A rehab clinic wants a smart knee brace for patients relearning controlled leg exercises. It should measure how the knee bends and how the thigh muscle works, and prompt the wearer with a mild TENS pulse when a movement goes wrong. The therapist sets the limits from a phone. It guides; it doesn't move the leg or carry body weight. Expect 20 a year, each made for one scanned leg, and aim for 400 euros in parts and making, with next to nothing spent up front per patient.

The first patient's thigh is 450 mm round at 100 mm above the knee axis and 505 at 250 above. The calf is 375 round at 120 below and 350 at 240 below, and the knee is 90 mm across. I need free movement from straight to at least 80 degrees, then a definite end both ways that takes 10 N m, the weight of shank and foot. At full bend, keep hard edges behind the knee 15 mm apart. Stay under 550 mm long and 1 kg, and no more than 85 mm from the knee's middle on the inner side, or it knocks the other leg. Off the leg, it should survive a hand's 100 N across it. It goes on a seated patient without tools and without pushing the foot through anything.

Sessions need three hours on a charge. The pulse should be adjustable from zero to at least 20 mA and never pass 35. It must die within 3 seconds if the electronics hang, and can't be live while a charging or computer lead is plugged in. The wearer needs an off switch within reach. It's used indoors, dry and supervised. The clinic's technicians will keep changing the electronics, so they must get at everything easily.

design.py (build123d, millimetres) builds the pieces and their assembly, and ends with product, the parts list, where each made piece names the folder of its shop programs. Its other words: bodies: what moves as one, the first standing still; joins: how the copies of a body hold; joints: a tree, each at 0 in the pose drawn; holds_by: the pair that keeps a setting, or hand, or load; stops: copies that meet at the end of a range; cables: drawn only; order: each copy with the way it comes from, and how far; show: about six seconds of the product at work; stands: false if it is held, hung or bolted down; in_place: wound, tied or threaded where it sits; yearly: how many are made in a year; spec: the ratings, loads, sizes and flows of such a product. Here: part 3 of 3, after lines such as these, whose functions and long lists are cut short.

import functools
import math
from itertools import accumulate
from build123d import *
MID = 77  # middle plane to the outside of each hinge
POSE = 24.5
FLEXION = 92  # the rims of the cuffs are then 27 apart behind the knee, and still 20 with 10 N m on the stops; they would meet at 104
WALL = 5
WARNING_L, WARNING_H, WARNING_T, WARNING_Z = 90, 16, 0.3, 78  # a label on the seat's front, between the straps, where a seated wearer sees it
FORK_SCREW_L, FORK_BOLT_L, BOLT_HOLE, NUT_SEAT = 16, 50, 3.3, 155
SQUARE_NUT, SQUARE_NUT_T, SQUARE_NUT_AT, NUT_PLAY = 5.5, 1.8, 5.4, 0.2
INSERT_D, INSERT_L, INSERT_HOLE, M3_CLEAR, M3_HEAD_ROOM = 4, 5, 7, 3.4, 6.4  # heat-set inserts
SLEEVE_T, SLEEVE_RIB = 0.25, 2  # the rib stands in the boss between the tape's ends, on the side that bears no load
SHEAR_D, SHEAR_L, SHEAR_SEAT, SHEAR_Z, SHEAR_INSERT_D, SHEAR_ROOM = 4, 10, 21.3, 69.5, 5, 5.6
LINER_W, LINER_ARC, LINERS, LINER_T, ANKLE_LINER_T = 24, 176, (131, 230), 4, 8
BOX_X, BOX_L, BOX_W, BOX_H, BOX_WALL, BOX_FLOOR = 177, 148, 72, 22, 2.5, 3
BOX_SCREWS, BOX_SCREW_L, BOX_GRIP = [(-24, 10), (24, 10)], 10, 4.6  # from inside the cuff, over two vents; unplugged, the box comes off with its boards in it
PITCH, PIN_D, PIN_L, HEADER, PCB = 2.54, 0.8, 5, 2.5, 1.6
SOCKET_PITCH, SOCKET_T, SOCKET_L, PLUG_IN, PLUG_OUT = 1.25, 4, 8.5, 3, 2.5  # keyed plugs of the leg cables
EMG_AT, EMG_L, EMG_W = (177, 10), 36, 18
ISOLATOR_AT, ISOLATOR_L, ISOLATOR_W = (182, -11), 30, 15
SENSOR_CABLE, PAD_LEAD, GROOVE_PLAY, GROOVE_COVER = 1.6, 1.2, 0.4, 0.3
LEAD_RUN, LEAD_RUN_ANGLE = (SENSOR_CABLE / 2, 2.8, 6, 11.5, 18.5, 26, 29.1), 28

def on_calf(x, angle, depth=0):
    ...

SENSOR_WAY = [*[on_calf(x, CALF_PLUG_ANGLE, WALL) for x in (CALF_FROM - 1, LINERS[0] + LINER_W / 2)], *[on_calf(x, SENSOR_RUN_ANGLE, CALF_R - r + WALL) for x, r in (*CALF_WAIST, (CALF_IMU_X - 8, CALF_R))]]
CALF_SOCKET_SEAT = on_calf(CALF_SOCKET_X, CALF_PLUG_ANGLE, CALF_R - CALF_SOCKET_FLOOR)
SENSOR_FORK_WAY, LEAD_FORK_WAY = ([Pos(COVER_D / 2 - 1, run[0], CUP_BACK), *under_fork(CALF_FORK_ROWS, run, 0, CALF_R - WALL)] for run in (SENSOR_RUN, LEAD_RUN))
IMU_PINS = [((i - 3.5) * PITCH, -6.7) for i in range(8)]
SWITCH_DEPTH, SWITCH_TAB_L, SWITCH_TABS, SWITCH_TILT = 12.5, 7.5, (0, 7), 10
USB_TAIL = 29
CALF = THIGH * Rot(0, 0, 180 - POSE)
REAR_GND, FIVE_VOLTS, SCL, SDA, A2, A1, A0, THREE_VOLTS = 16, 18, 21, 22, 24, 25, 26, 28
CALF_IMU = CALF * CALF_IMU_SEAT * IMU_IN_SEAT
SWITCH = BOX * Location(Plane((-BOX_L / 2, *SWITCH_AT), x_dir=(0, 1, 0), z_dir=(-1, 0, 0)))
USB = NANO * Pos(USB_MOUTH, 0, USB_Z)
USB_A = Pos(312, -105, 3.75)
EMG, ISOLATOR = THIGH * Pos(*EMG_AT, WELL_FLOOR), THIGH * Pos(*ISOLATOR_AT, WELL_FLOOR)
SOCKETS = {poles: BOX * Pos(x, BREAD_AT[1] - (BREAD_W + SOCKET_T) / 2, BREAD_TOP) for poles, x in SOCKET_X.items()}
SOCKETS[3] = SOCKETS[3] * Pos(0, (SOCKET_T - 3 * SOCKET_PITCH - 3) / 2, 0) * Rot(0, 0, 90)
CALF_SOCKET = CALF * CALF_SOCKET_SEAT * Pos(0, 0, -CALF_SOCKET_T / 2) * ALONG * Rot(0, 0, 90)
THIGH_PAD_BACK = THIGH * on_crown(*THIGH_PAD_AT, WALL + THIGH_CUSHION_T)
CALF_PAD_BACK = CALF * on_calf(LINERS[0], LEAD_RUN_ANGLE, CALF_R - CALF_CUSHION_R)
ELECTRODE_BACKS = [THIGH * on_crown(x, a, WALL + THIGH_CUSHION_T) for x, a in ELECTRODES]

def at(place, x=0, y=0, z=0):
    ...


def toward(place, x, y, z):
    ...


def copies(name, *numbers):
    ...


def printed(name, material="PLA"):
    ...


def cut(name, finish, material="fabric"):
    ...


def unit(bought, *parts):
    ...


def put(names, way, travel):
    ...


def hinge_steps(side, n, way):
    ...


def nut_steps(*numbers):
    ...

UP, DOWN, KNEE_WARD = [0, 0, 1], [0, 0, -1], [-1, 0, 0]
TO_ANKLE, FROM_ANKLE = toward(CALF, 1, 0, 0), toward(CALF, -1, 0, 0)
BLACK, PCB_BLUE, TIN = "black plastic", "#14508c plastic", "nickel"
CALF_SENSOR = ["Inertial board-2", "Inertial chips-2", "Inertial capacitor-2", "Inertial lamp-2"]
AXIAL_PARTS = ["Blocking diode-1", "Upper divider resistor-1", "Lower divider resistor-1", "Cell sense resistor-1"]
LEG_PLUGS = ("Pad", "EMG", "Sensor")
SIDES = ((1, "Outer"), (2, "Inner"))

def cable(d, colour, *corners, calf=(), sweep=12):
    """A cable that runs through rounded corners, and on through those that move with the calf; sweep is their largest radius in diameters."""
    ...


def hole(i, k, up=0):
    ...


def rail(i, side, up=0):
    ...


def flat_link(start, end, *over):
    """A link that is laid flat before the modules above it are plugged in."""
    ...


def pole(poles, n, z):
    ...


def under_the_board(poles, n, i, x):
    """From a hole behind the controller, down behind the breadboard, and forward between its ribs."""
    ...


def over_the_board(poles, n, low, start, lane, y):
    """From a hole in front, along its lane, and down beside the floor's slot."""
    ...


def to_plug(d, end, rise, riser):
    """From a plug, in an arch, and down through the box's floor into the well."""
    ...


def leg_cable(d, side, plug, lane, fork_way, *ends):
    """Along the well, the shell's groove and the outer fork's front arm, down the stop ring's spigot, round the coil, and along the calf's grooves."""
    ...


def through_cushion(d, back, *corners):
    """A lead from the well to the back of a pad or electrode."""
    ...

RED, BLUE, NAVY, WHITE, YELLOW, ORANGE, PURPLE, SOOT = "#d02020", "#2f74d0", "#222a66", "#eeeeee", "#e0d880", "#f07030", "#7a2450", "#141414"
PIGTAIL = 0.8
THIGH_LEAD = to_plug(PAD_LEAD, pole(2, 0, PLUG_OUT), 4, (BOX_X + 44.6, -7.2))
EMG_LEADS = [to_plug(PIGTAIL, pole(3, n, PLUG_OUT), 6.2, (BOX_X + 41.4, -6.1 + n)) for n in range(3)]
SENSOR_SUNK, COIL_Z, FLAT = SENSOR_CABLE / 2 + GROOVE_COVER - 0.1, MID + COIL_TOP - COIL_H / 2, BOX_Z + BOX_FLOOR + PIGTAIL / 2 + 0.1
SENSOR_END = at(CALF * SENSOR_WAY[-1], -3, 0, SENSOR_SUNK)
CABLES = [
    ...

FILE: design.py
    *[flat_link(hole(i, -1), hole(3 - i, 2), hole(i, 1)[:2]) for i in (0, 1)],  # 5 V and ground of the thigh's sensor
    *[flat_link(hole(i, -1), hole(to, 1), (186, y), (212, y)) for i, y, to in ((2, 16.5, SCL), (3, 12.8, SDA))],  # its bus
    flat_link(hole(6, -1), hole(THREE_VOLTS, 1), (190, 9.6), (232, 11.6)),  # its address pin, AD0
    over_the_board(4, 0, 3.6, hole(13, -4), -0.6, -4), over_the_board(4, 1, 3.6, rail(27, -1), -12.8, -10), under_the_board(4, 2, SCL, 223), under_the_board(4, 3, SDA, 224.4),  # the shank sensor's socket
    over_the_board(3, 1, 4.6, hole(13, -5), -1.6, -5), over_the_board(3, 0, 4.6, rail(26, -1), -11.9, -9), under_the_board(3, 2, A0, 234),  # the EMG socket
    leg_cable(SENSOR_CABLE, 1, to_plug(SENSOR_CABLE, at(SOCKETS[4], z=PLUG_OUT), 8.2, (BOX_X + 41.2, -10.2)), -24, SENSOR_FORK_WAY, at(CALF * SENSOR_WAY[0], 6, 0, SENSOR_SUNK), at(CALF_SOCKET, z=PLUG_OUT)),  # four cores to the calf's plug
    cable(SENSOR_CABLE, SOOT, calf=[at(CALF_SOCKET, z=-SOCKET_L), at(CALF * SENSOR_WAY[0], 23, 0, SENSOR_SUNK), *[at(CALF * p, z=SENSOR_SUNK) for p in SENSOR_WAY[1:-2]], SENSOR_END]),  # from its socket to the shank's sensor
    *[cable(0.5, RED, calf=[SENSOR_END, at(CALF_IMU, 9, -6.4 + 0.55 * n, PCB + 0.35), at(CALF_IMU, IMU_PINS[3 - n][0] + 2, -6.4 + 0.55 * n, PCB + 0.35), at(CALF_IMU, *IMU_PINS[3 - n], PCB + 0.25)]) for n in range(4)],
    leg_cable(PAD_LEAD, -1, to_plug(PAD_LEAD, pole(2, 1, PLUG_OUT), 4.6, (BOX_X + 43.2, -8.4)), -25.8, LEAD_FORK_WAY, at(CALF * on_calf(LINERS[0], LEAD_RUN_ANGLE, WALL - 0.8)), at(CALF_PAD_BACK)),  # pad below the knee
    through_cushion(PAD_LEAD, THIGH_PAD_BACK, *THIGH_LEAD, (THIGH_LEAD[-1][0], -29.6, THIGH_LEAD[-1][2] + 1.5)),  # pad above the knee

    *[cable(PIGTAIL, SOOT, *lead, (204, lead[-1][1], lead[-1][2] + 2), at(ISOLATOR, ISOLATOR_L / 2 - 2, 3 + 1.5 * n, PCB + 0.4), sweep=3.2) for n, lead in enumerate(EMG_LEADS)],  # 5 V, ground and signal of the isolator
    *[cable(PIGTAIL, RED, at(ISOLATOR, 2 - ISOLATOR_L / 2, 1.5 * n, PCB + 0.4), at(ISOLATOR, 1.5 * n - 20, 1.5 * n, PCB + 0.4), at(EMG, 1.5 * n - 15, 2 - EMG_W / 2, PCB + 0.4), sweep=3.2) for n in (-1, 0, 1)],  # isolated 5 V, ground and signal of the EMG board
    *[through_cushion(1, back, at(EMG, x, EMG_W / 2 - 2, PCB + 0.5), at(EMG, x, EMG_W / 2 + 3, PCB + 0.5)) for x, back in zip((-9, 8, 15), ELECTRODE_BACKS)],  # electrodes
    cable(3.4, SOOT, at(USB, USB_TAIL), at(USB, USB_TAIL + 55), (385, 75, 50), (368, 61, 1.7), (330, 10, 1.7), (275, -60, 1.7), (264, -91, 1.7), (277, -105, 2.5), at(USB_A)),
]

product = {
    "name": "Smart rehabilitation knee orthosis, 3D-printed, worn on the leg",
    "yearly": 20,
    "pieces": {
        **{k: v for side in ("Inner", "Outer") for part in ("thigh shell", "calf shell", "thigh strut", "calf strut") for k, v in printed(f"{side} {part}").items()},
        **printed("Box", "PETG"),  # the charger reaches about 60 C, at which PLA would sag
        **printed("Outer stop ring"), **printed("Inner stop ring"), **printed("Cable cover"),
        **{k: v for limb in ("Thigh", "Calf") for part, finish in (("strap", "#161616"), ("hook strip", "#161616"), ("tab", "#2e2d2b")) for k, v in cut(f"{limb} {part}", f"{finish} fabric").items()},
        **{k: v for name in ("Liner", "Pierced liner", "Ankle liner", "Knee fitting pad", "Hip fitting pad", "Hinge pad", "Thigh cushion", "Calf cushion") for k, v in cut(name, "#262626 foam", "foam").items()},
        **cut("Bumper", "black rubber", "rubber NBR"),
        "Lockout board": {"folder": "lockout_board", "material": "FR4", "finish": "#161616 plastic"},
        "Stimulator board": {"folder": "stimulator_board", "material": "FR4", "finish": "#a01c1c plastic"},
        **unit("thin section ball bearing 6808-2RS, 40 x 52 x 7, sealed, 3.4 kN", ("Bearing outer ring", "bearing steel", "ground steel", 14), ("Bearing inner ring", "bearing steel", "ground steel", 13.3),
               ("Bearing seals", "rubber NBR", "black rubber", 0.8), ("Bearing balls", "bearing steel", "ground steel", 3.5)),
        "Box insert": {"bought": f"INSERT M3x{INSERT_L}"},
        "Hinge insert": {"bought": f"INSERT M{SHEAR_D}x{INSERT_L}"},
        "Shear screw": {"bought": f"slotted nylon set screw DIN 551 M{SHEAR_D}x{SHEAR_L}", "material": "pa66", "finish": BLACK, "grams": 0.1,
                        "threads": [{"male": True, "d": SHEAR_D, "pitch": 0.7, "from": [0, 0, 0], "to": [0, 0, -SHEAR_L]}]},
        "Rim nut": {"bought": "thin square nut DIN 562 M3", "material": "stainless steel 304", "finish": "stainless steel", "grams": 0.35,
                    "threads": [{"male": False, "d": 3, "pitch": 0.5, "from": [0, 0, 0], "to": [0, 0, -SQUARE_NUT_T]}]},
        "Box screw": {"bought": f"ISO4762 M3x{BOX_SCREW_L}", "finish": "stainless steel"},  # these and the fork screws have a nylon locking patch
        "Fork screw": {"bought": f"ISO4762 M3x{FORK_SCREW_L}", "finish": "stainless steel"},
        "Fork bolt": {"bought": f"ISO4762 M3x{FORK_BOLT_L}", "finish": "stainless steel"},
        "Fork nut": {"bought": "ISO10511 M3", "finish": "stainless steel"},
        "Board screw": {"bought": "TAPPING 2.2x6.5"},
        # pads and electrodes are conductive rubber under a film of gel, and their leads clip on
        **unit("TENS gel pad 40 x 40, self-adhesive", ("Thigh pad", "silicone", "black rubber", 3)),
        **unit("TENS gel pad 22 x 40, self-adhesive", ("Calf pad", "silicone", "black rubber", 1.5)),
        **unit("EMG gel electrode 20 mm, self-adhesive", ("EMG electrode", "silicone", "black rubber", 0.6)),
        **unit("EMG muscle sensor module, 5 V 10 mA", ("EMG board", "FR4", "#a01c1c plastic", 3)),
        **unit("analogue isolator module with isolated 5 V supply, 2.5 kV, 5 V 40 mA", ("EMG isolator", "FR4", PCB_BLUE, 2.5)),
        **unit("soft neutral-cure silicone, skin-safe when cured", ("Sensor potting", "silicone", "black rubber", 0.8)),
        **unit(f"PTFE tape {SLEEVE_T} thick, without adhesive", ("Ring sleeve", "PTFE", "#eeeeee plastic", 0.8)),
        **unit(f"printed polyester label {WARNING_L} x {WARNING_H}, adhesive back", ("Warning label", "PET", "#f0c020 plastic", 0.6)),
        **unit("solderless breadboard, 300 points, 2.54 pitch, adhesive back", ("Breadboard", "ABS", "#e4e2da plastic", 27)),
        **unit("breadboard power strip, 50 points, adhesive back", ("Power strip", "ABS", "#e4e2da plastic", 7)),
        **unit("Arduino Nano controller module, 5 V 30 mA, USB mini-B", ("Controller board", "FR4", PCB_BLUE, 2.6), ("Controller chips", "PBT", BLACK, 1.4), ("Controller contacts", "brass", TIN, 2.6), ("Controller lamp", "PC", "#ff3020 plastic", 0.02)),
        **unit("GY-521 inertial sensor module, MPU-6050, 5 V 5 mA", ("Inertial board", "FR4", PCB_BLUE, 1.1), ("Inertial chips", "PBT", BLACK, 0.1), ("Inertial capacitor", "PBT", "#e0a030 plastic", 0.05), ("Inertial header", "brass", TIN, 0.5),
               ("Inertial lamp", "PC", "#70e040 plastic", 0.01)),
        **unit("HC-05 Bluetooth radio module, 5 V 40 mA", ("Radio board", "FR4", "#27506e plastic", 2.6), ("Radio chips", "PBT", BLACK, 0.5), ("Radio contacts", "brass", TIN, 0.4), ("Radio lamp", "PC", "#ff3020 plastic", 0.01)),
        **unit("L7805 voltage regulator, TO-220, 5 V 1 A", ("Regulator body", "PBT", BLACK, 0.6), ("Regulator tab", "copper", TIN, 1.4)),
        **unit("relay module, JQC-3FF, coil 5 V 70 mA, with driver, diode and plug", ("Relay board", "FR4", BLACK, 3.5), ("Relay case", "PBT", "#2b7fd0 plastic", 11), ("Relay terminals", "brass", TIN, 0.3)),
        **unit("TP4056 lithium charger module with protection, USB micro-B, 5 V 0.5 A", ("Charger board", "FR4", PCB_BLUE, 1.3), ("Charger chips", "PBT", BLACK, 0.2), ("Charger contacts", "brass", TIN, 0.4)),
        **unit("TPS61088 step-up converter module, input 2.7 to 12 V, under-voltage lock-out, set to 7.5 V, 1 A", ("Converter board", "FR4", "#2b7fd0 plastic", 3.8), ("Converter coil", "ferrite", BLACK, 5.5), ("Converter capacitors", "aluminium", "aluminium", 2)),
        **unit("lithium-ion cell 18 x 43, 3.7 V 1.1 Ah, with protection and thermistor, leads", ("Cell", "aluminium", "#e8e8ea plastic", 17), ("Cell protection", "PET", BLACK, 3), ("Cell cap", "PET", "#d81e1e plastic", 3)),
        **unit("rectangular rocker switch 21 x 15, cut-out 19.2 x 13, 1-pole, 6 A", ("Switch housing", "pa66", BLACK, 2.8), ("Switch rocker", "pa66", "#c01c1c plastic", 0.9)),
        **unit("trimmer 3296W, 2 kilohm", ("Trimmer", "PBT", "#2b7fd0 plastic", 0.9)),
        **unit("electrolytic capacitor 100 uF 16 V, 5 x 11", ("Capacitor", "aluminium", "#2a5fc0 plastic", 0.5)),
        **unit("potted pulse transformer EE10, 1:10, 7.5 V 0.3 A, 300 V microseconds, 5 ohm, 1.5 kV isolation, leads", ("Pulse transformer", "PBT", BLACK, 5)),
        **unit("Schottky diode 1N5817, 20 V 1 A", ("Blocking diode", "epoxy", BLACK, 0.3)),
        **{k: v for name, kilohm in (("Upper divider", 1), ("Lower divider", 2), ("Cell sense", 10)) for k, v in unit(f"resistor {kilohm} kilohm, 0.125 W", (f"{name} resistor", "ceramic", "#5a8fc0 plastic", 0.1)).items()},
        **{k: v for name, poles in (("Pad", 2), ("EMG", 3), ("Sensor", 4)) for part in ("socket", "plug")
           for k, v in unit(f"wire-to-wire {part}, {poles} pins, 1.25 pitch, keyed, shrouded, 125 V 1 A", (f"{name} {part}", "PA6", BLACK, 0.2)).items()},
        **{k: v for part in ("socket", "plug") for k, v in unit(f"wire-to-wire {part}, 4 pins, 1.0 pitch, keyed, shrouded, 50 V 1 A", (f"Calf {part}", "PA6", BLACK, 0.1)).items()},
        **unit("jumper plug, 1 pin, angled, 2.54 pitch", ("Jumper plug", "PA6", BLACK, 0.1)),
        **unit("USB plug, mini-B, moulded on a 3.4 mm cable, 1 A", ("USB plug shell", "stainless steel 304", TIN, 0.5), ("USB plug grip", "PVC", BLACK, 2.5)),
        **unit("USB plug, USB-A, moulded on a 3.4 mm cable, 1 A", ("USB A plug", "PVC", BLACK, 5)),
    },
    "bodies": {
        "thigh": ["Inner thigh shell-1"],
        "calf": ["Inner calf shell-1", "Outer calf shell-1", "Inner calf strut-1", "Outer calf strut-1", *copies("Bearing outer ring", 1, 2), *copies("Bearing seals", 1, 2), *copies("Bearing balls", 1, 2),
                 *copies("Rim nut", 5, 6), *copies("Fork screw", 5, 6), *copies("Fork bolt", 1, 2), *copies("Fork nut", 1, 2),
                 *copies("Calf strap", 1, 2), *copies("Calf hook strip", 1, 2), *copies("Calf tab", 1, 2), "Pierced liner-1", "Liner-1", *copies("Ankle liner", 1, 2),
                 "Cable cover-1", "Hinge pad-1", "Calf cushion-1", "Calf pad-1", *CALF_SENSOR, "Sensor potting-1", "Calf socket-1", "Calf plug-1"],
        "rocker": ["Switch rocker-1"],
    },
    "joins": [
        *[[f"Bearing {ring} ring-{n}", f"{side} {limb} strut-1", "glue"] for n, side in SIDES for ring, limb in (("outer", "calf"), ("inner", "thigh"))],
        *[[name, f"{side} stop ring-1", "glue"] for n, side in SIDES for name in copies("Bumper", 2 * n - 1, 2 * n)],
        # the inserts are melted in, and their knurls hold them
        *[[f"Hinge insert-{n}", f"{side} thigh strut-1", "press"] for n, side in SIDES],
        *[[f"Ring sleeve-{n}", f"{side} thigh strut-1", "press"] for n, side in SIDES],  # the tape springs outward in the boss
        *[[name, "Box-1", "press"] for name in copies("Box insert", 1, 2)],
        # each strap is bonded to the back of the outer shell and pulled tight round the inner one; its tab is sewn to its end and closes on the hook strip.
        # With the four tabs peeled, the straps hang from the outer half, and the inner half lifts off
        *[[f"{limb} {part}-{n}", f"{side} {limb.lower()} shell-1", how] for limb in ("Thigh", "Calf") for n in (1, 2)
          for part, side, how in (("strap", "Inner", "tie"), ("strap", "Outer", "glue"), ("hook strip", "Outer", "glue"))],
        *[[f"{limb} tab-{n}", f"{limb} strap-{n}", "sew"] for limb in ("Thigh", "Calf") for n in (1, 2)],
        # liners, cushions, pads, electrodes, modules, sockets, cable cover and cell stick by an adhesive back or thin double-sided tape, and peel off to be changed
        *[[name, "Outer calf shell-1", "glue"] for name in ("Pierced liner-1", "Ankle liner-1", "Inertial board-2", "Calf socket-1")],
        ["Sensor potting-1", "Outer calf shell-1", "press"],  # cast in its pocket, and pressed into it by the ankle liner
        *[[name, "Inner calf shell-1", "glue"] for name in ("Liner-1", "Ankle liner-2")],
        ["Calf cushion-1", "Pierced liner-1", "glue"], ["Calf pad-1", "Calf cushion-1", "glue"], ["Cable cover-1", "Outer calf strut-1", "glue"], ["Hinge pad-1", "Cable cover-1", "glue"],
        *[[name, "Outer thigh shell-1", "glue"] for name in ("Thigh cushion-1", *copies("Knee fitting pad", 1, 2), *copies("Hip fitting pad", 1, 2), "EMG board-1", "EMG isolator-1", "Warning label-1")],
        *[[name, "Thigh cushion-1", "glue"] for name in ("Thigh pad-1", *copies("EMG electrode", 1, 2, 3))],
        *[[f"{name} socket-1", "Breadboard-1", "glue"] for name in LEG_PLUGS],
        *[[name, "Box-1", "glue"] for name in ("Breadboard-1", "Power strip-1", "Relay board-1", "Charger board-1", "Lockout board-1", "Converter board-1", "Cell-1", "Pulse transformer-1")],
        *[[name, "Cell-1", "glue"] for name in ("Cell protection-1", "Cell cap-1")],  # they come shrunk on the cell
        ["Switch housing-1", "Box-1", "snap"],
        # pins and plugs are gripped by spring contacts, and pull out by hand
        *[[name, "Breadboard-1", "press"] for name in ("Controller contacts-1", "Inertial header-1", "Radio contacts-1", "Regulator tab-1", *copies("Jumper plug", 3, 4), *AXIAL_PARTS)],
        *[[f"{name} plug-1", f"{name} socket-1", "press"] for name in (*LEG_PLUGS, "Calf")],
        *[[name, "Power strip-1", "press"] for name in copies("Jumper plug", 1, 2)],
        ["USB plug shell-1", "Controller contacts-1", "press"],
        *[[name, "Stimulator board-1", "solder"] for name in ("Trimmer-1", "Capacitor-1")],
    ],
    "joints": [
        {"name": "knee", "type": "hinge", "on": "thigh", "moves": "calf", "at": [0, 0, MID], "axis": DOWN, "range": [-POSE, FLEXION - POSE], "holds_by": "hand"},  # it swings freely, and the wearer's leg moves and holds it
        {"name": "power", "type": "hinge", "on": "thigh", "moves": "rocker", "at": at(SWITCH, z=1), "axis": toward(SWITCH, 0, 1, 0), "range": [0, 2 * SWITCH_TILT], "holds_by": ["Switch rocker-1", "Switch housing-1"]},
    ],
    "stops": [{"joint": "knee", "at": angle, "between": [f"{side} calf strut-1", f"Bumper-{n}"]}
              for side, angle, n in (("Outer", -POSE, 1), ("Outer", FLEXION - POSE, 2), ("Inner", FLEXION - POSE, 3), ("Inner", -POSE, 4))],
    "cables": CABLES,
    "order": [
        {"group": "outer hinge", "steps": hinge_steps("Outer", 1, DOWN)},
        {"group": "inner hinge", "steps": hinge_steps("Inner", 2, UP)},
        {"group": "outer calf", "steps": [{"put": ["Outer calf shell-1"]}, *nut_steps(5, 6), put(CALF_SENSOR, toward(CALF_IMU, 0, 0, 1), 20), {"put": ["Sensor potting-1"], "in_place": "poured"},
                                          put(["Calf socket-1"], toward(CALF * CALF_SOCKET_SEAT, 0, 0, -1), 10), put(["Ankle liner-1"], DOWN, 70)]},
        {"group": "inner calf", "steps": [{"put": ["Inner calf shell-1"]}, put(["Liner-1", "Ankle liner-2"], UP, 70)]},
        {"group": "box", "steps": [{"put": ["Box-1"]}, put(copies("Box insert", 1, 2), DOWN, 10)]},
        {"group": "outer half", "steps": [{"put": ["Outer thigh shell-1"]}, *nut_steps(1, 2), put(["EMG board-1", "EMG isolator-1"], UP, 20),
                                          put(["@outer hinge"], KNEE_WARD, 20), put(copies("Fork screw", 1, 2), KNEE_WARD, 20),
                                          put(["@outer calf"], TO_ANKLE, 20), put(copies("Fork screw", 5, 6), FROM_ANKLE, 20),
                                          {"put": ["Calf plug-1"], "path": [toward(CALF_SOCKET, 0, 0, PLUG_IN + 0.5), toward(CALF * CALF_SOCKET_SEAT, 0, 0, -10)]},
                                          put(["Cable cover-1", "Pierced liner-1", "Thigh cushion-1"], DOWN, 80), put(["Hinge pad-1", "Calf cushion-1"], DOWN, 80),
                                          put(["Calf pad-1", "Thigh pad-1", *copies("EMG electrode", 1, 2, 3)], DOWN, 80),
                                          *[put([f"Knee fitting pad-{n}", f"Hip fitting pad-{n}"], [0, way, 0], 30) for n, way in ((1, 1), (2, -1))]]},
        {"put": ["Inner thigh shell-1"]}, *nut_steps(3, 4),
        put(["@inner hinge"], KNEE_WARD, 20), put(copies("Fork screw", 3, 4), KNEE_WARD, 20),
        put(["@inner calf"], TO_ANKLE, 20), put(copies("Fork bolt", 1, 2), FROM_ANKLE, 55), put(copies("Fork nut", 1, 2), TO_ANKLE, 8),
        put(["@outer half"], UP, 30),
        *[{"put": [*copies(f"Thigh {part}", 1, 2), *copies(f"Calf {part}", 1, 2)], "in_place": "wound"} for part in ("hook strip", "strap")],
        put(["@box"], UP, 30), put(copies("Box screw", 1, 2), DOWN, 30), put(["Warning label-1"], [0, -1, 0], 20),
        put(copies("Thigh tab", 1, 2), [0, -1, 0], 30), put(copies("Calf tab", 1, 2), toward(CALF, 0, 1, 0), 20),
        put(["Charger board-1", "Charger chips-1", "Charger contacts-1"], UP, 30), put(["Lockout board-1"], UP, 30),
        put(["Switch housing-1", "Switch rocker-1"], KNEE_WARD, 25),
        put(["Cell-1", "Cell protection-1", "Cell cap-1"], UP, 30),
        put(["Converter board-1", "Converter coil-1", "Converter capacitors-1"], UP, 30),
        {"group": "stimulator", "steps": [{"put": ["Stimulator board-1"]}, put(["Trimmer-1", "Capacitor-1"], UP, 10)]},
        put(["@stimulator"], UP, 30), put(copies("Board screw", 1, 2), UP, 30), put(["Pulse transformer-1"], UP, 30),
        put(["Breadboard-1"], UP, 30), put(["Power strip-1"], UP, 30), put(AXIAL_PARTS, UP, 20), *[put([f"{name} socket-1"], UP, 20) for name in LEG_PLUGS],
        put(["Relay board-1", "Relay case-1", "Relay terminals-1"], UP, 30),
        put(["Controller board-1", "Controller chips-1", "Controller contacts-1", "Controller lamp-1"], UP, 20),
        put(["Inertial board-1", "Inertial chips-1", "Inertial capacitor-1", "Inertial lamp-1", "Inertial header-1"], UP, 20),
        put(["Radio board-1", "Radio chips-1", "Radio lamp-1", "Radio contacts-1"], UP, 20), put(["Regulator body-1", "Regulator tab-1"], UP, 20),
        put(copies("Jumper plug", 1, 2, 3), UP, 20), put(["Jumper plug-4"], UP, 20), *[put([f"{name} plug-1"], UP, 20) for name in LEG_PLUGS],
        put(["USB plug shell-1", "USB plug grip-1"], [1, 0, 0], 20), put(["USB A plug-1"], UP, 20),
    ],
    "show": [{"move": {"power": 2 * SWITCH_TILT}, "seconds": 0.5}, {"move": {"knee": -POSE}, "seconds": 0.8}, {"move": {"knee": FLEXION - POSE}, "seconds": 1.6},
             {"move": {"knee": -POSE}, "seconds": 1.4}, {"move": {"knee": 60 - POSE}, "seconds": 1}, {"move": {"knee": 0}, "seconds": 0.7}],
    "stands": False,  # it is worn on the leg
    "spec": {"grams": 880,
             "volts": 3.7, "watts": 1, "run_hours": 3,
             "loads": [{"joint": "knee", "newton_metres": 10}]},  # the weight of shank and foot against the stops; the brace prompts before them and bears no body weight, and they let go at 12 to 15 N m
}
